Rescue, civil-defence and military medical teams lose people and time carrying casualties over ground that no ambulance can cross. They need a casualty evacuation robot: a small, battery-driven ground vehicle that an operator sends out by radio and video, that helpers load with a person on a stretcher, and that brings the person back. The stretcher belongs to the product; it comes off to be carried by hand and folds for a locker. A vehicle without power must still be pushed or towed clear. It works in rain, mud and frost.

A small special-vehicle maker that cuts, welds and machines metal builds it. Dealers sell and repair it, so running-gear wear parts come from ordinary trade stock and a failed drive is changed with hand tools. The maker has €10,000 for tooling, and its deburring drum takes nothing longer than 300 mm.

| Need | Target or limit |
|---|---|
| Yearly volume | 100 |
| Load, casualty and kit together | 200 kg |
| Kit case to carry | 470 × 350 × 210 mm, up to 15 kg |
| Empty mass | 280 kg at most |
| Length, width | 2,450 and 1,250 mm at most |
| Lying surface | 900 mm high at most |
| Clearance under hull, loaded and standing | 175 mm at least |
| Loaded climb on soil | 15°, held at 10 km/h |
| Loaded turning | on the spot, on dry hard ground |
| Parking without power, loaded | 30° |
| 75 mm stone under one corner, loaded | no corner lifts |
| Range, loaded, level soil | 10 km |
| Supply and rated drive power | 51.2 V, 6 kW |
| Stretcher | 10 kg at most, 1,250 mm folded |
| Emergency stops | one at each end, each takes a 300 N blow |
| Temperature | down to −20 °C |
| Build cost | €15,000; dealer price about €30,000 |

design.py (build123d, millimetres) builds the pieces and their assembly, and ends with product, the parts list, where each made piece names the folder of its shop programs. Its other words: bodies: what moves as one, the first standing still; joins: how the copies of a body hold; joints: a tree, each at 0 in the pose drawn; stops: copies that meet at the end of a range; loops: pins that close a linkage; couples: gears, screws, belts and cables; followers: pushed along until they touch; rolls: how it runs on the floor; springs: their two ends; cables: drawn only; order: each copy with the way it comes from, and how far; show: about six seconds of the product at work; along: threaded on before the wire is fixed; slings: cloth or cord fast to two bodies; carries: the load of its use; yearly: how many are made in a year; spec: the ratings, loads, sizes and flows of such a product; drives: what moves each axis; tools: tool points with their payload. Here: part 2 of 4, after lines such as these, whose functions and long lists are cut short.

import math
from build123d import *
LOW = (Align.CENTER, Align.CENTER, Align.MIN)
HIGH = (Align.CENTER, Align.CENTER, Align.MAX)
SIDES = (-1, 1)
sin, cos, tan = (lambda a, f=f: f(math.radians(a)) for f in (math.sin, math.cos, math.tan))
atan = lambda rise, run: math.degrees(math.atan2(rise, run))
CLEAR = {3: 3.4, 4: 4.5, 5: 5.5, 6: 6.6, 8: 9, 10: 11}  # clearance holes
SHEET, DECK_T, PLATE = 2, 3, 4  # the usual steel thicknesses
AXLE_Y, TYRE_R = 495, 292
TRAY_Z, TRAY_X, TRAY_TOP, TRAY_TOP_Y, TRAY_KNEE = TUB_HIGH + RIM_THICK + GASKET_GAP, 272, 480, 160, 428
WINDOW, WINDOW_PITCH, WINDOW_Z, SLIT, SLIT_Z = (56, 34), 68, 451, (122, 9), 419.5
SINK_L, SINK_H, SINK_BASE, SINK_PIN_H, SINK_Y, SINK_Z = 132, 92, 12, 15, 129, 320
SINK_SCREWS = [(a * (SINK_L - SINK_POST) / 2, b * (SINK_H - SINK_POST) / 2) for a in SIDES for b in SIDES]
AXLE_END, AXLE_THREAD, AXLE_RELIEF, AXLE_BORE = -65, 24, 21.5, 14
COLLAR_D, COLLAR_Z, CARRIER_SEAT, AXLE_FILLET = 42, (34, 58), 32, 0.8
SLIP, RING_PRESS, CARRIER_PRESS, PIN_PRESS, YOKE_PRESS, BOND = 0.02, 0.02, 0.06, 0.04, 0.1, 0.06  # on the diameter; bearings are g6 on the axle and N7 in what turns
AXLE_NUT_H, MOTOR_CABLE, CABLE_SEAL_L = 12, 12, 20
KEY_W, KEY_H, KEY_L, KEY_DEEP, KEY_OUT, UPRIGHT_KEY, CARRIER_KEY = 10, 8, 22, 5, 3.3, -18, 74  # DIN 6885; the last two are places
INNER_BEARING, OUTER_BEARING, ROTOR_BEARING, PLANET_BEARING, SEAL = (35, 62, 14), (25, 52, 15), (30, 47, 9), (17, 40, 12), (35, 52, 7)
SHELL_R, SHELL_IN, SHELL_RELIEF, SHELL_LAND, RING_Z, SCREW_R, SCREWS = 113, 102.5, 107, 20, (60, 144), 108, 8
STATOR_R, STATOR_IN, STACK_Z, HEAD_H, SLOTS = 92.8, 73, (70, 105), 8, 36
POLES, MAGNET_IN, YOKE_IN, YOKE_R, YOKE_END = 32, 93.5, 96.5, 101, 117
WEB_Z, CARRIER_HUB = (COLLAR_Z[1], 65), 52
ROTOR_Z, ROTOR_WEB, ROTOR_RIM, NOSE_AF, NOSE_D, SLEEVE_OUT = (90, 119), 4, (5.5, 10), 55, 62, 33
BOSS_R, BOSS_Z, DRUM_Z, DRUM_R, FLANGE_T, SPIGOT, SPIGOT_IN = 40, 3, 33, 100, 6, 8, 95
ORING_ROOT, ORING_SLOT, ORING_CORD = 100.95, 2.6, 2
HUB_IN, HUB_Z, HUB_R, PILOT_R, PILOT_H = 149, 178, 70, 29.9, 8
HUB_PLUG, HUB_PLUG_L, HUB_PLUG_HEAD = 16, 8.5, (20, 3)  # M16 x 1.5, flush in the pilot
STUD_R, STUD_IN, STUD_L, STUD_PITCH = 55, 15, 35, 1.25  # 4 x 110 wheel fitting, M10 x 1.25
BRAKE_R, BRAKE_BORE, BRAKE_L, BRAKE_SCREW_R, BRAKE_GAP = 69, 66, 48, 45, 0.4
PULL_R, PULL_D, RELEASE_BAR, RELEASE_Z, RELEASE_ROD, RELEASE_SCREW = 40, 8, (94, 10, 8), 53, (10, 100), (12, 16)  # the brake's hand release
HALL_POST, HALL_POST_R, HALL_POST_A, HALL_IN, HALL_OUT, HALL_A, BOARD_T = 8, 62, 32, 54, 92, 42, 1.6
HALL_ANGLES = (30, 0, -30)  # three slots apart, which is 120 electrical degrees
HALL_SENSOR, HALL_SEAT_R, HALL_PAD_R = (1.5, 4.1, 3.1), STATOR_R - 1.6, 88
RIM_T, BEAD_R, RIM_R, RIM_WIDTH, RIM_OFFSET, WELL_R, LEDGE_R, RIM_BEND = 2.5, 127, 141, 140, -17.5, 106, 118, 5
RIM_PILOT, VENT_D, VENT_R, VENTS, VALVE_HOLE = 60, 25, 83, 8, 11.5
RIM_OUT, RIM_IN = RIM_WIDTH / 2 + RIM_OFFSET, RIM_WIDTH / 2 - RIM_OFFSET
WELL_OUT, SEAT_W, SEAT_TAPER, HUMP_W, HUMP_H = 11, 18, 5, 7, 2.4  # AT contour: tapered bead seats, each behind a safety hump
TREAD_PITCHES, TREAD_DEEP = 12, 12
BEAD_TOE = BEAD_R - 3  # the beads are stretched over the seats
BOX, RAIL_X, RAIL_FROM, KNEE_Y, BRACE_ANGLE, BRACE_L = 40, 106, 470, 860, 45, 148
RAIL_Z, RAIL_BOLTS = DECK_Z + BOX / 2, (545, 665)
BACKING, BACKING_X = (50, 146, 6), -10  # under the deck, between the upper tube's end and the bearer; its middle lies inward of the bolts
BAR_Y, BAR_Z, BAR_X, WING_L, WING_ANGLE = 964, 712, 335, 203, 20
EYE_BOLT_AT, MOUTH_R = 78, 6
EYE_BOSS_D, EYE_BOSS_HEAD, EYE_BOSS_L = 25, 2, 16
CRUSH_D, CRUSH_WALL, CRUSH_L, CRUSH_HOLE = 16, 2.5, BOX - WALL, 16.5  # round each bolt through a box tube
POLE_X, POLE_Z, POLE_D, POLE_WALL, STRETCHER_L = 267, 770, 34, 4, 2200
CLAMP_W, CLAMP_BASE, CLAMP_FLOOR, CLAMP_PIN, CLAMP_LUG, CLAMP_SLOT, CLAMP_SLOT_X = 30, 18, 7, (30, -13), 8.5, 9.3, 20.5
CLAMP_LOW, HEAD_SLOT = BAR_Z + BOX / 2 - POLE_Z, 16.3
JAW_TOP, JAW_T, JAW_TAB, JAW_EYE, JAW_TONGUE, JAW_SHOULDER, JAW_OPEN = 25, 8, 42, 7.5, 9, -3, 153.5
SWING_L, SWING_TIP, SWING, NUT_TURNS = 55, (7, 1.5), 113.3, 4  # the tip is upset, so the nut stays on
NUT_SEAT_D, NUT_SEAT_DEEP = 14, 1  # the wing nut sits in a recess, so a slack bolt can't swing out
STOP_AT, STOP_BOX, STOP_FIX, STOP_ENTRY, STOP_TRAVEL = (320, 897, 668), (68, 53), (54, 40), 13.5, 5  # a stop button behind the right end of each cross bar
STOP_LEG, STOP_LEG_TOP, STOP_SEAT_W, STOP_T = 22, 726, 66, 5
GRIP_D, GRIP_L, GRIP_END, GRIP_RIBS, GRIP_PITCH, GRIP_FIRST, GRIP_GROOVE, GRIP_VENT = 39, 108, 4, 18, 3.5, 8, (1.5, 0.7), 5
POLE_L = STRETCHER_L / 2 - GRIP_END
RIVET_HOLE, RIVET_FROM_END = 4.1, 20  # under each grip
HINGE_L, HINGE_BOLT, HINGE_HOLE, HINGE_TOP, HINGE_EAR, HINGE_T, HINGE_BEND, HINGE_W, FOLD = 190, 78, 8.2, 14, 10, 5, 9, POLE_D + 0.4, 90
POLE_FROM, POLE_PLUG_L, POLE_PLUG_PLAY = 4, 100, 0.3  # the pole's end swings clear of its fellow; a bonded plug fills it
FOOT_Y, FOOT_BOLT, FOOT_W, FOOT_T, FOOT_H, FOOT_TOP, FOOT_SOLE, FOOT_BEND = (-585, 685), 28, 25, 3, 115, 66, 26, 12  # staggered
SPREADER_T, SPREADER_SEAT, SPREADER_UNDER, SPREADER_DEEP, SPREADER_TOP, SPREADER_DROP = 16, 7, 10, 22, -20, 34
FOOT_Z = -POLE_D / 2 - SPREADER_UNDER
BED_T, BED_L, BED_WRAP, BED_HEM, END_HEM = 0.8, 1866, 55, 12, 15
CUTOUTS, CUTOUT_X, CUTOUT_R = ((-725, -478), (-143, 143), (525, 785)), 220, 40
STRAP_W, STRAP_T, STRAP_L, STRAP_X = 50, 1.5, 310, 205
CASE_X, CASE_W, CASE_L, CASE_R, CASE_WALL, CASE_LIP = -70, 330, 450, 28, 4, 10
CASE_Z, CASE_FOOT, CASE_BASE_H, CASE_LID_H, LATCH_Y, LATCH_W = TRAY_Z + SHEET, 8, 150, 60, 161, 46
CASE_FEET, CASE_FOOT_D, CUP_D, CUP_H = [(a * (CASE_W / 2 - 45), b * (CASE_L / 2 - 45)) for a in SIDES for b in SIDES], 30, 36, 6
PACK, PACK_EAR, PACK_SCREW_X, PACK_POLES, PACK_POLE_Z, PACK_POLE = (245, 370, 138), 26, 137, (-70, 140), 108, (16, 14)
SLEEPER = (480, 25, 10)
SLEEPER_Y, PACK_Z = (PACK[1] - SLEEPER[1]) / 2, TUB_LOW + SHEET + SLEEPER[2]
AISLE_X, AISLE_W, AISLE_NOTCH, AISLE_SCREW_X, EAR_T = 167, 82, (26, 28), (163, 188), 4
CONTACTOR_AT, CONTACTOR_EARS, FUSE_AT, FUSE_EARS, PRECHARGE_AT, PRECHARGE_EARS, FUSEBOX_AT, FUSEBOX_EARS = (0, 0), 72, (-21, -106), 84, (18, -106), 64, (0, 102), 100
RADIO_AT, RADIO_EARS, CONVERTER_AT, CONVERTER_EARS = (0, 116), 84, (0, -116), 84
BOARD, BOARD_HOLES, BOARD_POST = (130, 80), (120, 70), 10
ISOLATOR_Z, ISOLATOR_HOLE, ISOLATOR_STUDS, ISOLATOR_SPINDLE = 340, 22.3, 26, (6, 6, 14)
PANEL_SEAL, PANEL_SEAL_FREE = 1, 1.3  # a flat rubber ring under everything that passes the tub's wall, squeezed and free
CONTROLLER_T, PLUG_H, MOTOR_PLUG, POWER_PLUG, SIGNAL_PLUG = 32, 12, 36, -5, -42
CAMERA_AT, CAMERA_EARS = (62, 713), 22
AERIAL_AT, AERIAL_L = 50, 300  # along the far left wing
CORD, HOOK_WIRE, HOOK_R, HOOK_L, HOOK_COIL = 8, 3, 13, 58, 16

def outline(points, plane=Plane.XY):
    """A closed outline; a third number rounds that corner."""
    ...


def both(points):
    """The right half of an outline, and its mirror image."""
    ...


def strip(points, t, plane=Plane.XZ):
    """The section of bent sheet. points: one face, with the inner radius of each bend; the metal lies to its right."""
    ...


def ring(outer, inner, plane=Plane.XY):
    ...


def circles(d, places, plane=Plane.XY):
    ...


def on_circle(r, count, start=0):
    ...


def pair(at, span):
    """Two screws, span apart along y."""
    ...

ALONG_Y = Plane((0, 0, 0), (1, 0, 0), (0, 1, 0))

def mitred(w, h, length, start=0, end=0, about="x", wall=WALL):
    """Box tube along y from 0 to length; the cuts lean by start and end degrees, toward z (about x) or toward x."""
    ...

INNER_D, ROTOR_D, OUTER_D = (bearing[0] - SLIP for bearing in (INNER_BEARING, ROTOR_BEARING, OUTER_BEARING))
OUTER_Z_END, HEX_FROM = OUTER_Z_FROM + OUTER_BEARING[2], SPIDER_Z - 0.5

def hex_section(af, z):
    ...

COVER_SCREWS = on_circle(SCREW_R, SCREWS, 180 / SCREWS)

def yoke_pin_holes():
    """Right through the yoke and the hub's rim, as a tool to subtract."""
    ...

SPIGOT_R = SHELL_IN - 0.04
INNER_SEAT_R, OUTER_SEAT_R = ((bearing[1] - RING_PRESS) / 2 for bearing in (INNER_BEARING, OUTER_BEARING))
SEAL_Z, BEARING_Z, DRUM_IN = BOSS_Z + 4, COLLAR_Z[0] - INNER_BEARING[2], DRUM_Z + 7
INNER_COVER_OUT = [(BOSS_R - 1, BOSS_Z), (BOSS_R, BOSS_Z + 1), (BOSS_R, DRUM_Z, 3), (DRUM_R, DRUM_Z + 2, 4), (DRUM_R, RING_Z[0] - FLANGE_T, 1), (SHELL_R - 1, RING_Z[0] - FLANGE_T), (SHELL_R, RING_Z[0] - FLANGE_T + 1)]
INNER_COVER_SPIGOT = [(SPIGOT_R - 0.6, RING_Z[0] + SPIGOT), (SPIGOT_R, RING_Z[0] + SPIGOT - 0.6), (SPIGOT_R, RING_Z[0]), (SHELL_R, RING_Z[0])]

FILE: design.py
INNER_COVER_IN = [(SPIGOT_IN, RING_Z[0] + SPIGOT), (SPIGOT_IN, DRUM_IN, 3), (INNER_SEAT_R + 0.8, DRUM_IN), (INNER_SEAT_R, DRUM_IN - 0.8), (INNER_SEAT_R, BEARING_Z),
                  (SEAL[1] / 2 + 0.6, BEARING_Z), (SEAL[1] / 2, BEARING_Z - 1.6), (SEAL[1] / 2, SEAL_Z), (INNER_D / 2 + 1, SEAL_Z), (INNER_D / 2 + 1, BOSS_Z)]
ORING_AT = SPIGOT / 2


def make_inner_cover():
    with BuildPart() as cover:
        revolve(outline(INNER_COVER_OUT + INNER_COVER_SPIGOT[::-1] + INNER_COVER_IN, Plane.XZ), Axis.Z)
        extrude(ring(2 * SHELL_IN, 2 * ORING_ROOT, Plane.XY.offset(RING_Z[0] + ORING_AT)), ORING_SLOT / 2, both=True, mode=Mode.SUBTRACT)
        extrude(circles(CLEAR[5], COVER_SCREWS, Plane.XY.offset(RING_Z[0])), -FLANGE_T, mode=Mode.SUBTRACT)
    return cover.part


HUB_FLANGE = RING_Z[1] + FLANGE_T
HUB_NOSE = HUB_Z + PILOT_H
HUB_COVER_OUT = [(PILOT_R - 2, HUB_NOSE), (PILOT_R, HUB_NOSE - 2), (PILOT_R, HUB_Z), (HUB_R - 1, HUB_Z), (HUB_R, HUB_Z - 1), (HUB_R, HUB_IN + 12, 4), (DRUM_R, HUB_IN + 8, 4), (DRUM_R, HUB_FLANGE, 1),
                 (SHELL_R - 1, HUB_FLANGE), (SHELL_R, HUB_FLANGE - 1)]
HUB_COVER_SPIGOT = [(SPIGOT_R - 0.6, RING_Z[1] - SPIGOT), (SPIGOT_R, RING_Z[1] - SPIGOT + 0.6), (SPIGOT_R, RING_Z[1]), (SHELL_R, RING_Z[1])]
HUB_RECESS, HUB_PLUG_Z = 21, HUB_NOSE - HUB_PLUG_HEAD[1]
HUB_COVER_IN = [(SPIGOT_IN, RING_Z[1] - SPIGOT), (SPIGOT_IN, HUB_IN, 3), (OUTER_SEAT_R + 0.8, HUB_IN), (OUTER_SEAT_R, HUB_IN + 0.8), (OUTER_SEAT_R, OUTER_Z_END),
                (HUB_RECESS, OUTER_Z_END), (HUB_RECESS, HUB_PLUG_Z - HUB_PLUG_L)]
STUDS, STUD_TAP, STUD_DRILL = on_circle(STUD_R, 4, 45), 17, 21


def make_hub_cover():
    with BuildPart() as cover:
        revolve(outline([(HUB_PLUG / 2, HUB_NOSE), *HUB_COVER_OUT, *HUB_COVER_SPIGOT[::-1], *HUB_COVER_IN, (HUB_PLUG / 2, HUB_PLUG_Z - HUB_PLUG_L)], Plane.XZ), Axis.Z)
        extrude(ring(2 * SHELL_IN, 2 * ORING_ROOT, Plane.XY.offset(RING_Z[1] - ORING_AT)), ORING_SLOT / 2, both=True, mode=Mode.SUBTRACT)
        extrude(circles(CLEAR[5], COVER_SCREWS, Plane.XY.offset(RING_Z[1])), FLANGE_T, mode=Mode.SUBTRACT)
        extrude(circles(10, STUDS, Plane.XY.offset(HUB_Z)), -STUD_TAP, mode=Mode.SUBTRACT)
        extrude(circles(10 - STUD_PITCH, STUDS, Plane.XY.offset(HUB_Z)), -STUD_DRILL, mode=Mode.SUBTRACT)
        extrude(circles(HUB_PLUG_HEAD[0] + 1, [(0, 0)], Plane.XY.offset(HUB_PLUG_Z)), HUB_PLUG_HEAD[1], mode=Mode.SUBTRACT)
    return cover.part


CARRIER_R, CARRIER_IN, CARRIER_HOLE, CARRIER_NOSE = STATOR_IN - BOND / 2, BRAKE_R + 0.05, (CARRIER_SEAT - CARRIER_PRESS) / 2, ROTOR_Z[0] - 1.5
CARRIER_OUT = [(CARRIER_R - 0.8, STACK_Z[1]), (CARRIER_R, STACK_Z[1] - 0.8), (CARRIER_R, STACK_Z[0]), (STATOR_IN + 1.5, STACK_Z[0]), (STATOR_IN + 1.5, WEB_Z[0])]
CARRIER_CUP = [(CARRIER_IN + 0.6, STACK_Z[1]), (CARRIER_IN, STACK_Z[1] - 0.6), (CARRIER_IN, WEB_Z[1]), (CARRIER_HUB / 2, WEB_Z[1]), (CARRIER_HUB / 2, CARRIER_NOSE)]
CARRIER_BORE = [(CARRIER_HOLE + 1, WEB_Z[0]), (CARRIER_HOLE, WEB_Z[0] + 1), (CARRIER_HOLE, CARRIER_NOSE)]
BRAKE_SCREWS, PULLS = on_circle(BRAKE_SCREW_R, 3, 30), on_circle(PULL_R, 2)
HALL_POSTS = [(HALL_POST_R * cos(HALL_POST_A), s * HALL_POST_R * sin(HALL_POST_A)) for s in SIDES]
LEAD_HOLE, LEAD_AT = 8, (0, 52)


def make_stator_carrier():
    """Pressed and keyed on the axle; the stator is bonded round its cup, which pilots the brake."""
    with BuildPart() as carrier:
        revolve(outline(CARRIER_OUT + CARRIER_BORE + CARRIER_CUP[::-1], Plane.XZ), Axis.Z)
        with BuildSketch(Plane.XY.offset(WEB_Z[0])):
            Rectangle(CARRIER_SEAT / 2 + KEY_OUT, KEY_W, align=(Align.MIN, Align.CENTER))
            for d, places in ((CLEAR[6], BRAKE_SCREWS), (3, HALL_POSTS), (LEAD_HOLE, [LEAD_AT]), (PULL_D + 1, PULLS)):
                with Locations(*places):
                    Circle(d / 2)
        extrude(amount=CARRIER_NOSE - WEB_Z[0], mode=Mode.SUBTRACT)
    return carrier.part


HALL_SEATS, ON_SEAT = [Rot(0, 0, a) * Pos(HALL_SEAT_R, 0, STACK_Z[0]) for a in HALL_ANGLES], (Align.MIN, Align.CENTER, Align.MIN)


def make_stator():
    with BuildPart() as stack:
        with BuildSketch(Plane.XY.offset(STACK_Z[0])):
            Circle(STATOR_R)
            Circle(STATOR_IN, mode=Mode.SUBTRACT)
            with PolarLocations(STATOR_R, SLOTS):
                Rectangle(6, 2.5, mode=Mode.SUBTRACT)
        extrude(amount=STACK_Z[1] - STACK_Z[0])
        with Locations(*HALL_SEATS):
            Box(3, HALL_SENSOR[1] + 0.1, HALL_SENSOR[2], align=ON_SEAT, mode=Mode.SUBTRACT)
    return stack.part


def make_hall_sensor():  # flat TO-92, between two tooth tips, facing the magnets
    with BuildPart() as sensor:
        Box(*HALL_SENSOR, align=ON_SEAT)
    return sensor.part


def make_winding():
    """The coil heads on one face of the stack."""
    with BuildPart() as heads:
        extrude(ring(2 * STATOR_IN + 18, 2 * STATOR_IN + 8), 5)
        with BuildSketch():
            with PolarLocations(STATOR_IN + 11.5, SLOTS, 180 / SLOTS):
                Rectangle(12, 12)
        extrude(amount=HEAD_H, taper=12)
    return heads.part


def make_magnet_ring():
    """The motor's rotor as sold: a steel yoke with 32 single magnets bonded in it, and four cross holes to mount it by."""
    with BuildPart() as rotor:
        with BuildSketch(Plane.XY.offset(STACK_Z[0])):
            Circle(YOKE_IN)
            Circle(MAGNET_IN, mode=Mode.SUBTRACT)
            with PolarLocations(MAGNET_IN, POLES):
                Rectangle(8, 2, mode=Mode.SUBTRACT)
        extrude(amount=STACK_Z[1] - STACK_Z[0])
        extrude(ring(2 * YOKE_R, 2 * YOKE_IN, Plane.XY.offset(STACK_Z[0])), YOKE_END - STACK_Z[0])
        add(yoke_pin_holes(), mode=Mode.SUBTRACT)
    return rotor.part


BRAKE_DISC_Z, ARMATURE_T, BRAKE_ROOM = (BRAKE_L - 14, BRAKE_L - 5), 7, BRAKE_R - 6
ARMATURE_Z = BRAKE_DISC_Z[0] - 0.05 - ARMATURE_T


def make_brake_body():
    """Coil housing and counter plate; z = 0 is its mounting face."""
    r, coil, plate = BRAKE_BORE / 2, ARMATURE_Z - BRAKE_GAP, BRAKE_DISC_Z[1] + 0.05
    with BuildPart() as body:
        revolve(outline([(r, 0), (BRAKE_R, 0, 1.5), (BRAKE_R, BRAKE_L), (r + 4, BRAKE_L), (r + 4, plate), (BRAKE_ROOM, plate), (BRAKE_ROOM, coil), (r, coil)], Plane.XZ), Axis.Z)
        extrude(circles(6, BRAKE_SCREWS), 12, mode=Mode.SUBTRACT)
        extrude(circles(PULL_D + 0.1, PULLS), coil, mode=Mode.SUBTRACT)
    return body.part


def make_brake_armature():
    """Sprung against the disc; two rods reach back through the coil housing, for a release by hand."""
    with BuildPart() as armature:
        extrude(ring(2 * BRAKE_ROOM - 0.2, BRAKE_BORE, Plane.XY.offset(ARMATURE_Z)), ARMATURE_T)
        extrude(circles(PULL_D, PULLS, Plane.XY.offset(ARMATURE_Z)), RELEASE_Z - WEB_Z[1] - ARMATURE_Z)
        extrude(circles(5, PULLS, Plane.XY.offset(RELEASE_Z - WEB_Z[1])), 12, mode=Mode.SUBTRACT)
    return armature.part


def make_brake_disc():
    with BuildPart() as disc:
        extrude(circles(2 * BRAKE_ROOM - 2, [(0, 0)], Plane.XY.offset(BRAKE_DISC_Z[0])), BRAKE_DISC_Z[1] - BRAKE_DISC_Z[0])
        extrude(hex_section(NOSE_AF + 0.1, 0), BRAKE_L, mode=Mode.SUBTRACT)
    return disc.part


def make_release_bar():
    """Lies through the axle's slot. With the hub plug out, a turn and a quarter of the set screw in the axle's end pushes it back by a rod, and the wheel rolls free."""
    with BuildPart() as bar:
        Box(*RELEASE_BAR, align=HIGH)
        extrude(circles(CLEAR[5], PULLS), -RELEASE_BAR[2], mode=Mode.SUBTRACT)
    return bar.part


def make_hub_plug():
    with BuildPart() as plug:
        add(screw(HUB_PLUG, HUB_PLUG_L, [(HUB_PLUG_HEAD[0] / 2, 0), (HUB_PLUG_HEAD[0] / 2, HUB_PLUG_HEAD[1]), (0, HUB_PLUG_HEAD[1])]))
        extrude(hex_section(6, HUB_PLUG_HEAD[1]), -6, mode=Mode.SUBTRACT)  # the set screw's key fits it
    return plug.part


def make_hall_board():
    with BuildPart() as board:
        with BuildSketch() as flat:
            Circle(HALL_OUT)
            Circle(HALL_IN, mode=Mode.SUBTRACT)
            Polygon((0, 0), *[(2 * HALL_OUT * cos(HALL_A), s * 2 * HALL_OUT * sin(HALL_A)) for s in SIDES], align=None, mode=Mode.INTERSECT)
            with Locations(*HALL_POSTS):
                Circle(1.6, mode=Mode.SUBTRACT)
        extrude(amount=BOARD_T)
    return board.part


# ---------------------------------------------------------------- wheel
HEEL_R = BEAD_R - RIM_T
TOE_R = HEEL_R - SEAT_W * tan(SEAT_TAPER)


def rim_face(well, flange):
    """The face of a rim half that lies on the mandrel: well, hump, bead seat and flange."""
    heel = flange + RIM_T
    return [*well, (TOE_R + HUMP_H, heel - SEAT_W - HUMP_W, RIM_BEND), (TOE_R, heel - SEAT_W, RIM_BEND), (HEEL_R, heel, RIM_BEND), (RIM_R - 4, heel, RIM_BEND), (RIM_R + 1, heel + 5)]


OUTER_RIM = [(RIM_PILOT / 2, RIM_T), *rim_face([(WELL_R, RIM_T, RIM_BEND), (WELL_R, WELL_OUT, RIM_BEND)], RIM_OUT)]
INNER_RIM = [(RIM_PILOT / 2, RIM_T), *rim_face([(WELL_R, RIM_T, RIM_BEND), (WELL_R, 16, RIM_BEND), (LEDGE_R, 28, RIM_BEND), (LEDGE_R, 56, RIM_BEND)], RIM_IN)]
RAMP = [Vector(r, 0, z) for r, z, _ in OUTER_RIM[2:4]]
VALVE = Plane((RAMP[0] + RAMP[1]) / 2, (0, 1, 0), (RAMP[1] - RAMP[0]).cross(Vector(0, 1, 0)))
VENT_HOLES = on_circle(VENT_R, VENTS, 180 / VENTS)


def rim_half(face):
    with BuildPart() as rim:
        revolve(strip(face, RIM_T), Axis.Z)
        extrude(circles(CLEAR[10], STUDS), RIM_T, mode=Mode.SUBTRACT)
        extrude(circles(VENT_D, VENT_HOLES), RIM_T, mode=Mode.SUBTRACT)
    return rim.part


def make_outer_rim():
    with BuildPart() as rim:
        add(rim_half(OUTER_RIM))
        extrude(circles(VALVE_HOLE, [(0, 0)], VALVE), 2 * RIM_T, both=True, mode=Mode.SUBTRACT)  # TR412 valve
    return rim.part


def make_inner_rim():
    return rim_half(INNER_RIM)


def make_valve():
    with BuildPart() as valve:
        revolve(outline([(0, -RIM_T - 3), (7, -RIM_T - 3), (7, -RIM_T - 0.3), (VALVE_HOLE / 2, -RIM_T - 0.3), (VALVE_HOLE / 2, 0.3), (6.5, 0.3), (4, 12), (4, 16), (4.8, 16), (4.8, 26, 1.5), (0, 26)], Plane.XZ), Axis.Z)
    return valve.part


# Lugs of one side in one pitch: place round the tyre in pitches, lean from the crown, outline
FAN_BAR, FAN_TIP = [(1, -15), (14, -10), (6, 16), (-9, 16)], [(-3, -12), (10, -12), (-7, 18), (-11, 18)]
TREAD = [(0.08, 12, [(-17, -18), (2, -18), (6, -2), (6, 21), (-12, 24), (-13, 2)]),
         (0.36, 13, [(-20, -16), (6, -20), (22, 10), (11, 19), (2, 10), (-5, 21), (-18, 18)]),
         (0.76, 12, [(-22, -18), (-7, -18), (2, -4), (12, -12), (23, 4), (5, 23), (-12, 7)]),
         (0.5, 46, [(-24, -14), (-11, -20), (0, -9), (11, -20), (24, -14), (7, 19), (-7, 19)]),
         (0.5, 72, [(-6, -12), (6, -12), (2, 18), (-2, 18)]),
         (0, 72, [(0, -12), (16, 18), (-16, 18)]),
         *[(0.5 + s * at, lean, [(s * u, v) for u, v in points][::s]) for s in SIDES for at, lean, points in ((0.25, 48, FAN_BAR), (0.19, 72, FAN_TIP))]]


def tyre_section(crown, shoulder, side, bead):
    """Arcs from the crown over shoulder and sidewall, then straight to the bead."""
    with BuildSketch(Plane.XZ) as section:
        with BuildLine():
            ThreePointArc((shoulder[0], -shoulder[1]), (crown, 0), shoulder)
            lean = 2 * atan(crown - shoulder[0], shoulder[1])
            for s in SIDES:
                way, at = (-sin(lean), s * cos(lean)), (shoulder[0], s * shoulder[1])
                for r, z in side:
                    arc = TangentArc(at, (r, s * z), tangent=way)
                    way, at = arc % 1, (r, s * z)
                Polyline(at, *[(r, s * z) for r, z in bead])
            Line((bead[-1][0], -bead[-1][1]), bead[-1])
        make_face()
    return section.sketch


def make_tyre():
    half, step = RIM_WIDTH / 2, 360 / TREAD_PITCHES
    with BuildPart() as envelope:
        revolve(tyre_section(TYRE_R, (278, 60), [(212, 91)], [(212, 60)]), Axis.Z)
    lugs = []
    for s in SIDES:
        for at, lean, points in TREAD:
            with BuildPart() as lug:
                extrude(outline([(s * u, v) for u, v in points], Plane((196, 0, 0), (0, s, 0), (cos(lean), 0, s * sin(lean))).offset(108)), -32)
                add(envelope.part, mode=Mode.INTERSECT)
            lugs += [lug.part.rotate(Axis.Z, (k + at + (s + 1) / 4) * step - 90, transform=True) for k in range(TREAD_PITCHES)]
    with BuildPart() as tyre:
        revolve(tyre_section(TYRE_R - TREAD_DEEP, (268, 54), [(205, 87), (RIM_R + 2, half)], [(BEAD_TOE + RIM_BEND, half), (BEAD_TOE, half - RIM_BEND)]), Axis.Z)
        for s in SIDES:  # the rib round each sidewall
            revolve(outline([(195, s * 84), (198, s * 89.5), (202, s * 89.5), (205, s * 84)], Plane.XZ), Axis.Z)
        revolve(outline([(TYRE_R - TREAD_DEEP - 1, -0.6), (TYRE_R - TREAD_DEEP + 1, -0.6), (TYRE_R - TREAD_DEEP + 1, 0.6), (TYRE_R - TREAD_DEEP - 1, 0.6)], Plane.XZ), Axis.Z)  # the mould's seam
        add(lugs)
        air = [(BEAD_TOE - 1, half - 16), (BEAD_R + 4, half - 16), (RIM_R + 6, half - 8), (182, 78), (215, 79), (243, 68), (262, 48), (272, 18)]
        revolve(outline(air + [(r, -z) for r, z in air[::-1]], Plane.XZ), Axis.Z, mode=Mode.SUBTRACT)
    return tyre.part


# ---------------------------------------------------------------- carrier
RAIL_L = KNEE_Y - RAIL_FROM
MOUTH = Plane((0, 0, 0), (0, 1, 0), (1, 0, 0)).rotated((-BRACE_ANGLE, 0, 0))  # level and plumb, as the brace stands
MOUTH_AT = (BAR_Y - BOX / 2 - KNEE_Y, BAR_Z - BOX / 2 - RAIL_Z)
MOUTH_IN = 4


def make_rail():
    with BuildPart() as rail:
        add(mitred(BOX, BOX, RAIL_L, end=-BRACE_ANGLE / 2))
        for d, through in ((CRUSH_HOLE, BOX), (CLEAR[8], -BOX)):
            extrude(circles(d, [(0, y - RAIL_FROM) for y in RAIL_BOLTS]), through, mode=Mode.SUBTRACT)
    return rail.part


def make_brace():
    with BuildPart() as brace:
        add(mitred(BOX, BOX, BRACE_L, start=BRACE_ANGLE / 2))
        with BuildSketch(MOUTH):  # takes the cross bar's edge
            with Locations(MOUTH_AT):
                Rectangle(2 * BOX, 2 * BOX, align=Align.MIN)
                with Locations((MOUTH_IN, MOUTH_IN)):
                    Circle(MOUTH_R)  # the cutter's corner
        extrude(amount=BOX, both=True, mode=Mode.SUBTRACT)
        extrude(circles(CRUSH_HOLE, [(0, EYE_BOLT_AT)]), -BOX, mode=Mode.SUBTRACT)
    return brace.part


def make_tie():
    return mitred(BOX, BOX, 2 * RAIL_X - BOX)


def make_cross_bar():
    with BuildPart() as bar:
        add(mitred(BOX, BOX, 2 * BAR_X, -WING_ANGLE / 2, WING_ANGLE / 2, about="z"))
        for d, through in ((CRUSH_HOLE, BOX), (CLEAR[10], -BOX)):
            extrude(circles(d, [(0, BAR_X + s * POLE_X) for s in SIDES]), through, mode=Mode.SUBTRACT)
    return bar.part


def make_deck_backing():
    """Spreads the pull of a rail's two nuts under the deck. Origin on its upper face, midway between them."""
    width, length, thickness = BACKING
    with BuildPart() as backing:
        with BuildSketch():
            with Locations((BACKING_X, 0)):
                RectangleRounded(width, length, 3)
            with Locations(*pair((0, 0), RAIL_BOLTS[1] - RAIL_BOLTS[0])):
                Circle(CLEAR[8] / 2, mode=Mode.SUBTRACT)
        extrude(amount=-thickness)
    return backing.part


def make_crush_tube():
    with BuildPart() as tube:
        extrude(ring(CRUSH_D, CRUSH_D - 2 * CRUSH_WALL), -CRUSH_L)
    return tube.part


def make_eye_boss():  # tapped M10
    with BuildPart() as boss:
        extrude(ring(EYE_BOSS_D, 10), EYE_BOSS_HEAD)
        extrude(ring(CRUSH_D, 10), -EYE_BOSS_L)
    return boss.part


def make_wing():
    return mitred(BOX, BOX, WING_L, start=-WING_ANGLE / 2, about="z")


STOP_SCREWS = [(s * STOP_FIX[0] / 2, s * STOP_FIX[1] / 2) for s in SIDES]


def make_stop_bracket():  # welded behind the cross bar; its origin is under the button's box
    leg, bend, front = BAR_Y - BOX / 2 - STOP_AT[1] - STOP_T, 7, STOP_FIX[1] / 2 + 8
    with BuildPart() as bracket:
        extrude(strip([(0, 0), (leg, 0, bend), (leg, STOP_LEG_TOP - STOP_AT[2])], STOP_T, Plane.YZ), STOP_LEG / 2, both=True)
        extrude(outline(both([(STOP_SEAT_W / 2, -front, 5), (STOP_SEAT_W / 2, front, 5)])), -STOP_T)
        extrude(circles(CLEAR[4], STOP_SCREWS), -STOP_T, mode=Mode.SUBTRACT)
    return bracket.part


def saddle_outline():
    """Origin on the pole's axis."""
    x, top, low = CLAMP_PIN[0], CLAMP_PIN[1] + CLAMP_LUG, CLAMP_PIN[1] - CLAMP_LUG
    with BuildSketch(Plane.XZ) as sketch:
        add(outline(both([(CLAMP_BASE, CLAMP_LOW), (CLAMP_BASE, low, 5.5), (x, low), (x, top)])))
        with Locations(*[(s * x, CLAMP_PIN[1]) for s in SIDES]):
            Circle(CLAMP_LUG)
        Circle(POLE_D / 2, mode=Mode.SUBTRACT)
    return sketch.sketch


def make_saddle():
    with BuildPart() as saddle:
        extrude(saddle_outline(), CLAMP_W / 2, both=True)
        extrude(circles(6, [(s * CLAMP_PIN[0], CLAMP_PIN[1]) for s in SIDES], Plane.XZ), CLAMP_W, both=True, mode=Mode.SUBTRACT)
        with Locations((0, 0, CLAMP_LOW + CLAMP_FLOOR)):
            Box(HEAD_SLOT, CLAMP_W, POLE_D, align=LOW, mode=Mode.SUBTRACT)  # keeps the bolt's head from turning
        with BuildSketch():
            Circle(CLEAR[10] / 2)
            with Locations(*[(s * (CLAMP_SLOT_X + 15), 0) for s in SIDES]):
                RectangleRounded(30, CLAMP_SLOT, 3)
        extrude(amount=CLAMP_LOW, mode=Mode.SUBTRACT)
    return saddle.part


def jaw_outline():
    x, z = -CLAMP_PIN[0], CLAMP_PIN[1]
    with BuildSketch(Plane.XZ) as sketch:
        add(outline([(x - JAW_EYE, z), (x + JAW_EYE, z), (x + JAW_EYE, 2, 5.2), (0, 2), (0, 7), (21, 7, 1), (21, JAW_TOP - JAW_T, 5.5), (JAW_TAB, JAW_TOP - JAW_T, 1), (JAW_TAB, JAW_TOP, 1), (-15, JAW_TOP, 20), (x - JAW_EYE, -5, 10)]))
        with Locations((x, z)):
            Circle(JAW_EYE)
        Circle(POLE_D / 2, mode=Mode.SUBTRACT)
    return sketch.sketch


def make_jaw():
    with BuildPart() as jaw:
        extrude(jaw_outline(), CLAMP_W / 2, both=True)
        extrude(circles(6.1, [(-CLAMP_PIN[0], CLAMP_PIN[1])], Plane.XZ), CLAMP_W, both=True, mode=Mode.SUBTRACT)
        with Locations(*[(0, s * (JAW_TONGUE + CLAMP_W) / 2, JAW_SHOULDER) for s in SIDES]):
            Box(3 * JAW_TAB, CLAMP_W, CLAMP_W, align=HIGH, mode=Mode.SUBTRACT)
        with BuildSketch():
            with Locations((CLAMP_PIN[0] + (CLEAR[6] - 6) / 2 + 10, 0)):
                SlotCenterToCenter(20, CLEAR[6])
        extrude(amount=JAW_TOP, mode=Mode.SUBTRACT)
        extrude(circles(NUT_SEAT_D, [(CLAMP_PIN[0], 0)], Plane.XY.offset(JAW_TOP)), -NUT_SEAT_DEEP, mode=Mode.SUBTRACT)
    return jaw.part


# ---------------------------------------------------------------- stretcher
def pole(foot):
    with BuildPart() as part:
        extrude(ring(POLE_D, POLE_D - 2 * POLE_WALL, ALONG_Y.offset(POLE_FROM)), POLE_L - POLE_FROM)
        extrude(circles(HINGE_HOLE, [(HINGE_BOLT, 0)], Plane.YZ), POLE_D, both=True, mode=Mode.SUBTRACT)
        extrude(circles(CLEAR[6], pair((0, foot), 2 * FOOT_BOLT)), POLE_D, both=True, mode=Mode.SUBTRACT)
        extrude(circles(RIVET_HOLE, [(0, STRETCHER_L / 2 - RIVET_FROM_END)]), -POLE_D, mode=Mode.SUBTRACT)
    return part.part


def make_near_pole():
    return pole(-FOOT_Y[0])


def make_far_pole():
    return pole(FOOT_Y[1])


POLE_PLUG_D = POLE_D - 2 * POLE_WALL - POLE_PLUG_PLAY


def make_pole_plug():
    with BuildPart() as plug:
        add(dowel(POLE_PLUG_D, POLE_PLUG_L, 1))
        extrude(circles(HINGE_HOLE, [(0, HINGE_BOLT - POLE_FROM)], Plane.YZ), POLE_D, both=True, mode=Mode.SUBTRACT)
    return plug.part


def make_pole_hinge():
    """The load presses both poles' ends on the channel's floor. The floor ends short of the bolts, so the poles fold down past it."""
    r, x, ear = POLE_D / 2, HINGE_W / 2, HINGE_BOLT - POLE_D / 2 + HINGE_T
    with BuildPart() as hinge:
        extrude(strip([(-x, HINGE_TOP), (-x, -r, HINGE_BEND), (x, -r, HINGE_BEND), (x, HINGE_TOP)], HINGE_T), HINGE_BOLT - r, both=True)
        for side in (x, -x - HINGE_T):
            extrude(outline(both([(ear, HINGE_BEND - r + 1), (ear + 5, -HINGE_EAR, 2), (HINGE_L / 2, -HINGE_EAR, 8), (HINGE_L / 2, HINGE_TOP, 8)]), Plane.YZ.offset(side)), HINGE_T)
        extrude(circles(HINGE_HOLE, [(s * HINGE_BOLT, 0) for s in SIDES], Plane.YZ), POLE_D, both=True, mode=Mode.SUBTRACT)
    return hinge.part


GRIP_PROFILE = [(GRIP_D / 2 - 1, 0), (GRIP_D / 2, 1), (GRIP_D / 2, GRIP_L, 4)]
GRIP_BORE = POLE_D - 0.1


def make_grip():
    with BuildPart() as grip:
        revolve(outline([*GRIP_PROFILE, (GRIP_VENT / 2, GRIP_L), (GRIP_VENT / 2, GRIP_L - GRIP_END), (GRIP_BORE / 2, GRIP_L - GRIP_END), (GRIP_BORE / 2, 0.6), (GRIP_BORE / 2 + 0.6, 0)], Plane.XZ), Axis.Z)
        with BuildSketch(Plane.XZ):
            with Locations(*[(GRIP_D / 2, GRIP_FIRST + k * GRIP_PITCH) for k in range(GRIP_RIBS)]):
                Rectangle(2 * GRIP_GROOVE[1], GRIP_GROOVE[0], align=(Align.CENTER, Align.MIN))
        revolve(axis=Axis.Z, mode=Mode.SUBTRACT)
        extrude(circles(RIVET_HOLE, [(0, GRIP_L - RIVET_FROM_END)], Plane.YZ), GRIP_D, mode=Mode.SUBTRACT)
    return grip.part


FOOT_PATH = [(0, y, z - FOOT_T / 2) for y, z in ((8, 0), (FOOT_TOP, 0), (FOOT_SOLE, -FOOT_H), (-FOOT_SOLE, -FOOT_H), (-FOOT_TOP, 0), (-8, 0))]


def make_foot():
    """Hangs from z = 0."""
    with BuildPart() as foot:
        with BuildLine() as path:
            FilletPolyline(*FOOT_PATH, radius=FOOT_BEND)
        with BuildSketch(Plane(FOOT_PATH[0], (1, 0, 0), (0, 1, 0))):
            Rectangle(FOOT_W, FOOT_T)
        sweep(path=path.wire())
        extrude(circles(CLEAR[6], pair((0, 0), 2 * FOOT_BOLT)), -FOOT_T, mode=Mode.SUBTRACT)
    return foot.part


def spreader_blank():
    """A plate on edge, with a seat for each pole, dipped under the sagging bed. Origin midway between the poles' axes."""
    horn, top, low = SPREADER_SEAT - POLE_D / 2, SPREADER_TOP, SPREADER_TOP - SPREADER_DEEP
    knee, dip = STRAP_X - STRAP_W / 2 - 8, STRAP_X - STRAP_W / 2 - 8 - 2 * SPREADER_DROP
    half = [(dip, top - SPREADER_DROP, 30), (knee, top, 20), (POLE_X - 30, top, 6), (POLE_X - 22, horn, 3), (POLE_X + 19, horn, 2), (POLE_X + 19, FOOT_Z, 4),
            (POLE_X - 22, FOOT_Z, 4), (POLE_X - 32, low, 6), (knee + 4, low, 20), (dip + 4, low - SPREADER_DROP, 30)]
    with BuildPart() as bar:
        extrude(outline(both(half), Plane.XZ), SPREADER_T / 2, both=True)
        extrude(circles(POLE_D, [(s * POLE_X, 0) for s in SIDES], Plane.XZ), SPREADER_T, both=True, mode=Mode.SUBTRACT)
    return bar.part


def make_spreader():  # holds the poles apart against the bed's pull
    with BuildPart() as bar:
        add(spreader_blank())
        extrude(circles(CLEAR[6], [(s * POLE_X, 0) for s in SIDES]), FOOT_Z, mode=Mode.SUBTRACT)
    return bar.part


def make_bed():
    """Origin midway between the poles' axes. Each edge goes round its pole and is sewn to the underside."""
    r = POLE_D / 2
    leave = (POLE_X - r * sin(BED_WRAP), -r * cos(BED_WRAP))
    seam = leave[0] - (r - 0.02 - leave[1]) / tan(BED_WRAP)
    with BuildPart() as bed:
        with BuildSketch(Plane.XZ):
            with Locations((0, r)):
                Rectangle(POLE_X, BED_T, align=Align.MIN)
            with BuildLine():
                out = (leave[0] - BED_T * sin(BED_WRAP), leave[1] - BED_T * cos(BED_WRAP))
                ThreePointArc((POLE_X, r), (POLE_X + r, 0), leave)
                ThreePointArc((POLE_X, r + BED_T), (POLE_X + r + BED_T, 0), out)
                Line((POLE_X, r), (POLE_X, r + BED_T))
                Line(leave, out)
            make_face()
            add(strip([(seam - BED_HEM, r - 0.02), (seam, r - 0.02, 3), leave], BED_T, Plane.XY))
        extrude(amount=BED_L / 2, both=True)
        for a, b in CUTOUTS:
            with Locations((POLE_X, (a + b) / 2, r - 0.01)):
                Box(4 * POLE_D, b - a, 2 * POLE_D, align=HIGH, mode=Mode.SUBTRACT)
            extrude(outline([(CUTOUT_X, a, CUTOUT_R), (POLE_X + POLE_D, a), (POLE_X + POLE_D, b), (CUTOUT_X, b, CUTOUT_R)], Plane.XY.offset(r - 0.01)), POLE_D, mode=Mode.SUBTRACT)
        mirror(about=Plane.YZ)
    return bed.part

def make_bed_hem():
    """Sewn across each end of the bed."""
    with BuildPart() as hem:
        Box(2 * POLE_X, END_HEM, BED_T, align=LOW)
    return hem.part


def make_strap():
    """The stretcher's storage strap, looped round the spreader, whose top face is at z = 0."""
    y, r = SPREADER_T / 2 + 1, STRAP_T
    tail = -y + STRAP_T + 0.02
    with BuildPart() as strap:
        extrude(strip([(tail, -SPREADER_DEEP - 50), (tail, -SPREADER_DEEP - 18, r), (y, -SPREADER_DEEP - 2, r), (y, 0, r), (-y, 0, r), (-y, -STRAP_L)], STRAP_T, Plane.YZ), STRAP_W / 2, both=True)
    return strap.part


# ---------------------------------------------------------------- case and electrics
def case_section(grow, z):
    with BuildSketch(Plane.XY.offset(z)) as section:
        RectangleRounded(CASE_W + 2 * grow, CASE_L + 2 * grow, CASE_R + grow)
    return section.sketch


def case_ribs(profile, places, width):
    """Upright ribs on the latch side; profile: how far each point stands out, and its height."""
    with BuildPart() as ribs:
        for y in places:
            extrude(outline([(-CASE_W / 2 - out, z) for out, z in profile], Plane.XZ.offset(-y)), width / 2, both=True)
    return ribs.part


GUARDS = [s * LATCH_Y + u * (LATCH_W / 2 + 3.5) for s in SIDES for u in SIDES]
HANDLE_Y, HANDLE_Z, HANDLE_OUT, HANDLE_BAR, LIP_T = 72, CASE_BASE_H - 58, 12, 16, 7
CASE_WALL_X = CASE_W / 2


def make_case_base():
    """Origin under its floor; the latches are at -x."""
    top = CASE_BASE_H
    with BuildPart() as base:
        extrude(case_section(0, 0), top)
        fillet(base.edges().group_by(Axis.Z)[0], 12)
        extrude(case_section(CASE_LIP, top), -LIP_T)
        extrude(case_section(3, top), -26)
        add(case_ribs([(0, top - 80), (14, top - 62), (20, top - 20), (20, top), (0, top)], GUARDS, 6))
        add(case_ribs([(0, HANDLE_Z - 18), (20, HANDLE_Z - 10), (20, HANDLE_Z + 10), (0, HANDLE_Z + 18)], [s * HANDLE_Y + u * (HANDLE_BAR / 2 + 4) for s in SIDES for u in SIDES], 8))
        extrude(circles(22, [(0, HANDLE_Z + 6)], Plane.YZ.offset(-CASE_WALL_X)), -9)  # purge valve
        extrude(circles(CASE_FOOT_D, CASE_FEET), -CASE_FOOT)
        for y in GUARDS:  # hinge knuckles
            with Locations((CASE_WALL_X + CASE_LIP, y, top)):
                Box(18, 6, 18, align=HIGH)
        with BuildPart(mode=Mode.SUBTRACT) as room:
            extrude(case_section(-CASE_WALL, CASE_WALL), top)
            fillet(room.edges().group_by(Axis.Z)[0], 8)
    return base.part


def make_case_lid():
    top = CASE_LID_H
    with BuildPart() as lid:
        extrude(case_section(0, 0), top - 4)
        fillet(lid.edges().group_by(Axis.Z)[-1], 12)
        extrude(case_section(-20, top - 4), 4, taper=45)
        extrude(case_section(CASE_LIP, 0), LIP_T)
        extrude(case_section(3, 0), 16)
        add(case_ribs([(-16, 0), (20, 0), (20, 14), (6, top - 10), (-4, top - 1), (-16, top - 1)], GUARDS, 6))
        add(case_ribs([(-16, 0), (5, 0), (4, top - 12), (-5, top - 2), (-16, top - 2)], (-50, 50), 8))
        for y in GUARDS:  # hinge knuckles
            with Locations((CASE_WALL_X + CASE_LIP, y, 0)):
                Box(18, 6, 18, align=LOW)
        with BuildPart(mode=Mode.SUBTRACT) as room:
            extrude(case_section(-CASE_WALL, 0), top - 4 - CASE_WALL)
            fillet(room.edges().group_by(Axis.Z)[-1], 8)
    return lid.part


def make_case_latch():
    """Origin on the lips' edge, at the lid's seam."""
    with BuildPart() as latch:
        extrude(outline([(5, LIP_T), (0, LIP_T), (0, -LIP_T), (5, -LIP_T), (5, -14), (-1, -24), (-1, -58), (-7, -58, 2), (-11, -20, 6), (-11, 12, 6), (-3, 26, 3), (5, 26)], Plane.XZ), LATCH_W / 2, both=True)
        with Locations(*[(-11, 0, z) for z in (-6, -1, 4)]):  # thumb grooves
            Box(2, LATCH_W - 14, 2, mode=Mode.SUBTRACT)
        with Locations(*[(-8, s * 10, -42) for s in SIDES]):
            Box(20, 8, 14, mode=Mode.SUBTRACT)
    return latch.part


def make_case_handle():
    """Folded up against the wall; origin between its pivots."""
    y = HANDLE_Y + HANDLE_BAR / 2
    with BuildPart() as handle:
        extrude(outline(both([(0, 28), (y - HANDLE_BAR, 28, 10), (y - HANDLE_BAR, -9, 3), (y, -9, 3), (y, 46, 24), (0, 46)]), Plane.YZ), 7, both=True)
        fillet(handle.edges().group_by(Axis.X)[0], 2.5)
    return handle.part


SHELF_TAPS = pair(CONTACTOR_AT, CONTACTOR_EARS) + pair(FUSE_AT, FUSE_EARS) + pair(PRECHARGE_AT, PRECHARGE_EARS) + pair(FUSEBOX_AT, FUSEBOX_EARS)
CHASSIS_TAPS = pair(RADIO_AT, RADIO_EARS) + pair(CONVERTER_AT, CONVERTER_EARS)
BOARD_SCREWS = [(a * BOARD_HOLES[0] / 2, b * BOARD_HOLES[1] / 2) for a in SIDES for b in SIDES]
BOARD_POSTS = [(y, x) for x, y in BOARD_SCREWS]
PACK_SCREWS = [(a * PACK_SCREW_X, b * SLEEPER_Y) for a in SIDES for b in SIDES]
AISLE_SCREWS = [(a * x, b * SLEEPER_Y) for a in SIDES for x in AISLE_SCREW_X for b in SIDES]
SLEEPER_TAPS = {8: [(s * PACK_SCREW_X, 0) for s in SIDES], 6: [(s * x, 0) for s in SIDES for x in AISLE_SCREW_X]}


def make_battery_bearer():  # welded across the tub's floor, which closes its tapped holes
    with BuildPart() as bar:
        Box(*SLEEPER, align=LOW)
        for d, places in SLEEPER_TAPS.items():
            extrude(circles(d, places), SLEEPER[2], mode=Mode.SUBTRACT)
    return bar.part


def aisle_plate(side, taps):
    """Bridges both bearers on that side of the battery, notched for its feet."""
    x, y = AISLE_W / 2, PACK[1] / 2
    half = [(-x, y - AISLE_NOTCH[1], 3), (AISLE_NOTCH[0] - x, y - AISLE_NOTCH[1], 3), (AISLE_NOTCH[0] - x, y, 3), (x, y, 6)]
    with BuildPart() as plate:
        extrude(outline([(side * u, s * v, r) for s in SIDES for u, v, r in half[::-s]][::side]), PLATE)
        for d, places in ((CLEAR[6], [(u - side * AISLE_X, v) for u, v in AISLE_SCREWS if u * side > 0]), *taps):
            extrude(circles(d, places), PLATE, mode=Mode.SUBTRACT)
    return plate.part


def make_shelf():
    return aisle_plate(1, [(4, SHELF_TAPS)])


def make_chassis_plate():
    return aisle_plate(-1, [(4, CHASSIS_TAPS), (3, BOARD_POSTS)])


def make_battery():
    """A steel case with four feet; its poles, plus the nearer, face the switchgear."""
    with BuildPart() as battery:
        Box(*PACK, align=LOW)
        fillet(battery.edges().group_by(Axis.Z)[-1], 4)
        with Locations(*pair((0, 0), 2 * SLEEPER_Y)):
            Box(PACK[0] + 2 * PACK_EAR, SLEEPER[1], EAR_T, align=LOW)
        extrude(circles(CLEAR[8], PACK_SCREWS), EAR_T, mode=Mode.SUBTRACT)
        extrude(circles(PACK_POLE[0], [(y, PACK_POLE_Z) for y in PACK_POLES], Plane.YZ.offset(PACK[0] / 2)), PACK_POLE[1])
    return battery.part


def eared(ears, width=16):
    """The foot of a unit that two M4 screws hold."""
    with BuildPart() as foot:
        with BuildSketch():
            SlotCenterToCenter(ears, width, rotation=90)
            with Locations(*pair((0, 0), ears)):
                Circle(CLEAR[4] / 2, mode=Mode.SUBTRACT)
        extrude(amount=EAR_T)
    return foot.part


def boxed(size, ears, studs=(), stud=(8, 12)):
    with BuildPart() as unit:
        Box(*size, align=LOW)
        fillet(unit.edges().filter_by(Axis.Z), 4)
        add(eared(ears, 12))
        if studs:
            extrude(circles(stud[0], studs, Plane.XY.offset(size[2])), stud[1])
    return unit.part


CONTACTOR_H, FUSE_BOX, FUSE, PRECHARGE, RADIO, CONVERTER = 56, (70, 84, 36), (32, 70, 24), (32, 50, 26), (60, 68, 24), (74, 68, 30)


def make_contactor():
    with BuildPart() as contactor:
        Cylinder(28, CONTACTOR_H, align=LOW)
        add(eared(CONTACTOR_EARS))
        extrude(circles(8, pair((0, 0), 28), Plane.XY.offset(CONTACTOR_H)), 16)
    return contactor.part


def make_main_fuse():
    return boxed(FUSE, FUSE_EARS, pair((0, 0), 50), (8, 14))


def make_precharge():
    return boxed(PRECHARGE, PRECHARGE_EARS)


def make_fuse_box():
    return boxed(FUSE_BOX, FUSEBOX_EARS, pair((0, 0), 44), (8, 16))


def make_radio():
    return boxed(RADIO, RADIO_EARS)


def make_converter():
    with BuildPart() as converter:
        add(boxed(CONVERTER, CONVERTER_EARS))
        with Locations((0, 0, CONVERTER[2])), GridLocations(8, 0, 8, 1):
            Box(4, CONVERTER[1], 8, align=HIGH, mode=Mode.SUBTRACT)
    return converter.part


def make_controller():
    """Hangs from its cooling face; three keyed plugs stand on its back."""
    with BuildPart() as controller:
        Box(SINK_L + 2, SINK_H + 2, CONTROLLER_T, align=HIGH)
        fillet(controller.edges().filter_by(Axis.Z), 4)
        for d, u in ((24, MOTOR_PLUG), (20, POWER_PLUG), (14, SIGNAL_PLUG)):
            extrude(circles(d, [(u, 0)], Plane.XY.offset(-CONTROLLER_T)), -PLUG_H)
        extrude(circles(5, SINK_SCREWS), -14, mode=Mode.SUBTRACT)
    return controller.part


def make_control_board():
    with BuildPart() as board:
        with BuildSketch():
            RectangleRounded(*BOARD, 3)
            with Locations(*BOARD_SCREWS):
                Circle(1.6, mode=Mode.SUBTRACT)
        extrude(amount=BOARD_T)
    return board.part


def turned(points):
    with BuildPart() as part:
        revolve(outline(points, Plane.XZ), Axis.Z)
    return part.part


ISOLATOR_NECK = PANEL_SEAL + SHEET + 10


def make_isolator():
    """Inside the wall, with its seal at z = 0; its neck passes through."""
    with BuildPart() as isolator:
        add(turned([(0, -30), (22, -30, 3), (22, 0), (11, 0), (11, ISOLATOR_NECK), (0, ISOLATOR_NECK)]))
        with Locations((0, 0, ISOLATOR_NECK)):
            Box(*ISOLATOR_SPINDLE, align=LOW)
        extrude(circles(8, pair((0, 0), ISOLATOR_STUDS), Plane.XY.offset(-30)), -18)
    return isolator.part


def make_isolator_knob():
    with BuildPart() as knob:
        add(turned([(0, 10), (20, 10), (20, 18, 3), (0, 18)]))
        with Locations((0, 0, 17)):
            Box(10, 46, 16, align=LOW)
        fillet(knob.edges().group_by(Axis.Z)[-1], 3)
        with Locations((0, 0, 10)):
            Box(ISOLATOR_SPINDLE[0] - 0.06, *ISOLATOR_SPINDLE[1:], align=LOW, mode=Mode.SUBTRACT)
    return knob.part


def make_stop_box():
    """With its contacts inside; the cable enters at -x."""
    with BuildPart() as box:
        with BuildSketch():
            RectangleRounded(STOP_BOX[0], STOP_BOX[0], 5)
        extrude(amount=STOP_BOX[1])
        fillet(box.edges().group_by(Axis.Z)[-1], 2)
        extrude(circles(22, [(0, 0)], Plane.XY.offset(STOP_BOX[1])), -10, mode=Mode.SUBTRACT)
        extrude(circles(20, [(0, STOP_ENTRY)], Plane.YZ.offset(-STOP_BOX[0] / 2)), 10, mode=Mode.SUBTRACT)
        extrude(circles(4, [(a * STOP_FIX[0] / 2, b * STOP_FIX[1] / 2) for a in SIDES for b in SIDES]), 10, mode=Mode.SUBTRACT)
    return box.part


def make_stop_body():
    return turned([(0, -10), (11, -10), (11, 0), (14.75, 0), (14.75, 11, 1.5), (8.05, 11), (8.05, 1 - STOP_TRAVEL), (0, 1 - STOP_TRAVEL)])


def make_stop_head():
    return turned([(0, 1), (8, 1), (8, 20), (20, 20), (20, 36, 5), (0, 39)])


CAMERA_DROP, CAMERA_D, CAMERA_L = 42, 32, 50


def make_camera():
    """Hangs from its foot and looks along y."""
    with BuildPart() as camera:
        Box(CAMERA_EARS + 12, 20, CAMERA_DROP - 10, align=HIGH)
        with Locations(Location((0, 0, -CAMERA_DROP), (-90, 0, 0))):
            add(turned([(0, -CAMERA_L / 2), (CAMERA_D / 2, -CAMERA_L / 2, 4), (CAMERA_D / 2, CAMERA_L / 2, 1), (11, CAMERA_L / 2), (9, CAMERA_L / 2 - 3), (0, CAMERA_L / 2 - 1)]))
        extrude(circles(4, [(s * CAMERA_EARS / 2, 0) for s in SIDES]), -10, mode=Mode.SUBTRACT)
    return camera.part


def make_aerial():
    return turned([(0, 0), (25, 0), (25, 7, 2), (7, 17, 3), (4, 40), (1.3, 46), (1.3, 130), (3.5, 133), (3.5, 163), (1.3, 166), (1.3, AERIAL_L - 8), (2.5, AERIAL_L - 8), (2.5, AERIAL_L, 1.5), (0, AERIAL_L)])


def make_hook():
    """Origin where its crook bears; the cord goes into the coil along z."""
    r = HOOK_R - HOOK_WIRE / 2
    with BuildPart() as hook:
        with BuildLine(Plane.XZ) as path:
            FilletPolyline((0, HOOK_L), (0, HOOK_L - 10), (HOOK_R, HOOK_L - 30), (HOOK_R, r), radius=8)
            ThreePointArc((HOOK_R, r), (0, -HOOK_WIRE / 2), (-HOOK_R, r))
            Line((-HOOK_R, r), (-HOOK_R, r + 6))
        sweep(circles(HOOK_WIRE, [(0, 0)], Plane.XY.offset(HOOK_L)), path.wire())
        add(turned([(0, HOOK_L - 3), (4, HOOK_L - 3), (6, HOOK_L + 2), (5, HOOK_L + HOOK_COIL), (CORD / 2, HOOK_L + HOOK_COIL), (CORD / 2, HOOK_L + 2), (0, HOOK_L + 2)]))
    return hook.part


LID_Z = CASE_Z + CASE_FOOT + CASE_BASE_H
CORD_Z = LID_Z + CASE_LID_H + CORD / 2
LATTICE_X, SLIT_TOP, WINDOW_TOP = TRAY_X - SHEET / 2, SLIT_Z + SLIT[1] / 2 - 0.2, WINDOW_Z + WINDOW[1] / 2 - 0.9
# Each cord: the left hook's crook, the way over the lid, the right hook's crook
CORDS = [[(-LATTICE_X, 160, SLIT_TOP - 0.3), (-287, 122, 520), (-247, 72, CORD_Z), (-60, -35, CORD_Z), (92, -36, CORD_Z), (LATTICE_X, -34, WINDOW_TOP)],
         [(-LATTICE_X, -175, SLIT_TOP - 0.8), (-290, -88, 508), (-247, -28, CORD_Z), (-60, -48, CORD_Z), (92, -66, CORD_Z), (LATTICE_X, -102, WINDOW_TOP)]]


def hook_places(points):
    """The shank is outside the left wall and inside the right one."""
    places = []
    for crook, toward in ((points[0], points[1]), (points[-1], points[-2])):
        way = (Vector(toward) - Vector(crook)).normalized()
        places.append(Location(Plane(crook, Vector(-1, 0, 0) + way * way.X, way)))
    return places


def cord(points):
    start, end = [(place * Pos(0, 0, HOOK_L + 2)).position for place in hook_places(points)]
    with BuildPart() as part:
        with BuildLine() as path:
            FilletPolyline(start, *points[1:-1], end, radius=30)
        sweep(circles(CORD, [(0, 0)], Plane(start, z_dir=Vector(points[1]) - start)), path.wire())
    return part.part


def make_far_cord():
    return cord(CORDS[0])


def make_near_cord():
    return cord(CORDS[1])


# ---------------------------------------------------------------- standard parts
HEX_AF = {6: 10, 8: 13, 10: 16}
SOCKET_HEAD, BUTTON_HEAD = {5: 8.5, 6: 10, 8: 13, 10: 16}, {3: (5.7, 1.65), 4: (7.6, 2.2), 5: (9.5, 2.75), 6: (10.5, 3.3), 8: (14, 4.4)}
KEY_AF = {3: 2.5, 4: 3, 5: 4, 6: 5, 8: 6, 10: 8}
LOCK_NUT, WASHER = {6: (5.2, 7), 8: (6.8, 9.2), 10: (8.4, 11.4)}, {6: (6.4, 12, 1.6), 8: (8.4, 16, 1.6), 10: (10.5, 20, 2), 24: (25, 44, 4)}


def hexagon(af, height, z=0.0):
    with BuildPart() as part:
        with BuildSketch(Plane.XY.offset(z)):
            RegularPolygon(af / 2, 6, major_radius=False)
        extrude(amount=height)
        add(turned([(0, z), (af, z), (af, z + height - af / 2 * tan(30)), (af / 2, z + height), (0, z + height)]), mode=Mode.INTERSECT)
    return part.part


def screw(d, length, head, key=None):
    """head: its outline from the shank outward and up to the axis."""
    with BuildPart() as part:
        add(turned([(0, -length), (d / 2 - 0.6, -length), (d / 2, 0.6 - length), (d / 2, 0), *head]))
        if key:
            with BuildSketch(Plane.XY.offset(head[-1][1])):
                RegularPolygon(key / 2, 6, major_radius=False)
            extrude(amount=-0.55 * head[-1][1], mode=Mode.SUBTRACT)
    return part.part


def socket_screw(d, length):
    r = SOCKET_HEAD[d] / 2
    return screw(d, length, [(r, 0), (r, 0.9 * d), (r - 0.1 * d, d), (0, d)], KEY_AF[d])


def button_screw(d, length):
    r, h = BUTTON_HEAD[d][0] / 2, BUTTON_HEAD[d][1]
    return screw(d, length, [(r, 0), (r, 0.15 * h), (0.72 * r, h, 0.5 * h), (0, h)], 0.8 * KEY_AF[d])


def hex_bolt(d, length, head):
    with BuildPart() as part:
        add(screw(d, length, [(0, 0)]))
        add(hexagon(HEX_AF[d], head))
    return part.part


def nut(d, af, height, collar=0.0):
    with BuildPart() as part:
        add(hexagon(af, height))
        if collar:
            Cylinder(0.47 * af, collar, align=LOW)
        Hole(d / 2)
    return part.part


def lock_nut(d):
    return nut(d, HEX_AF[d], *LOCK_NUT[d])


def bored(bore, outer, length):
    with BuildPart() as part:
        extrude(ring(outer, bore), length)
    return part.part


def inner_ring(bearing, outer, edge):
    """Of a ball bearing; the broken edges of its bore clear the shaft's fillets."""
    r, width = bearing[0] / 2, bearing[2]
    return turned([(r + edge, 0), (outer / 2, 0), (outer / 2, width), (r + edge, width), (r, width - edge), (r, edge)])


def dowel(d, length, tip=0.6):
    return turned([(0, 0), (d / 2 - tip, 0), (d / 2, tip), (d / 2, length - tip), (d / 2 - tip, length), (0, length)])


def set_screw(d, length):
    with BuildPart() as part:
        add(screw(d, length, [(0, 0)]))
        extrude(hex_section(d / 2, 0), -d / 2, mode=Mode.SUBTRACT)
    return part.part


def make_key():
    """Lies along z, its underside at x = 0."""
    with BuildPart() as part:
        with BuildSketch(Plane.YZ):
            SlotOverall(KEY_L, KEY_W, rotation=90)
        extrude(amount=KEY_H)
    return part.part


def standoff(length):
    with BuildPart() as part:
        add(hexagon(5.5, length))
        Cylinder(1.5, 6, align=HIGH)
        extrude(circles(3, [(0, 0)], Plane.XY.offset(length)), -6, mode=Mode.SUBTRACT)
    return part.part


def make_bush():
    return turned([(8, -16), (8.5, -16), (9, -15.2), (9, 0), (12, 0), (12, 1), (8, 1)])


def make_shaft_seal():
    r, outer, w = SEAL[0] / 2, SEAL[1] / 2, SEAL[2]
    return turned([(r, 0.3), (r + 1.5, 0), (outer - 0.6, 0), (outer, 0.7), (outer, w - 0.7), (outer - 0.6, w), (outer - 2.4, w), (outer - 2.4, 2), (r + 2.5, 2), (r + 2.5, w - 0.4), (r + 1.6, w - 0.4), (r, 5), (r + 1.4, 2), (r, 0.7)])


def make_cable_seal():  # squeezed between the cable and the axle's bore
    r = AXLE_BORE / 2 + 0.25
    return turned([(MOTOR_CABLE / 2, -1.5), (r + 1.5, -1.5), (r + 1.5, 0), (r, 0), (r, CABLE_SEAL_L - 2), (r - 0.6, CABLE_SEAL_L), (MOTOR_CABLE / 2, CABLE_SEAL_L)])


def make_o_ring():
    with BuildPart() as o_ring:
        Torus(ORING_ROOT + 0.05 + ORING_CORD / 2, ORING_CORD / 2)
    return o_ring.part


WHEEL_NUT_THREAD = 19


def make_wheel_nut():
    with BuildPart() as part:
        add(hexagon(17, 17))
        add(turned([(0, 0), (10.5, 0), (10.5, 2), (8, 3), (8, 25, 6), (0, 26)]))
        Cylinder(5, WHEEL_NUT_THREAD, align=LOW, mode=Mode.SUBTRACT)
    return part.part


def make_eye_bolt():  # DIN 580 M10
    with BuildPart() as bolt:
        add(screw(10, 17, [(12.5, 0), (12.5, 3.6), (3, 8), (0, 8)]))
        with Locations(Location((0, 0, 22.5), (90, 0, 0))):
            Torus(17.5, 4.9)
    return bolt.part


def make_swing_bolt():  # DIN 444 M6, its eye at the origin
    with BuildPart() as bolt:
        add(turned([(0, 0), (3, 0), (3, SWING_L - SWING_TIP[1]), (SWING_TIP[0] / 2, SWING_L - SWING_TIP[1] / 2), (3, SWING_L), (0, SWING_L)]))
        extrude(circles(14, [(0, 0)], Plane.XZ), JAW_TONGUE / 2, both=True)
        extrude(circles(6.1, [(0, 0)], Plane.XZ), JAW_TONGUE, both=True, mode=Mode.SUBTRACT)
    return bolt.part
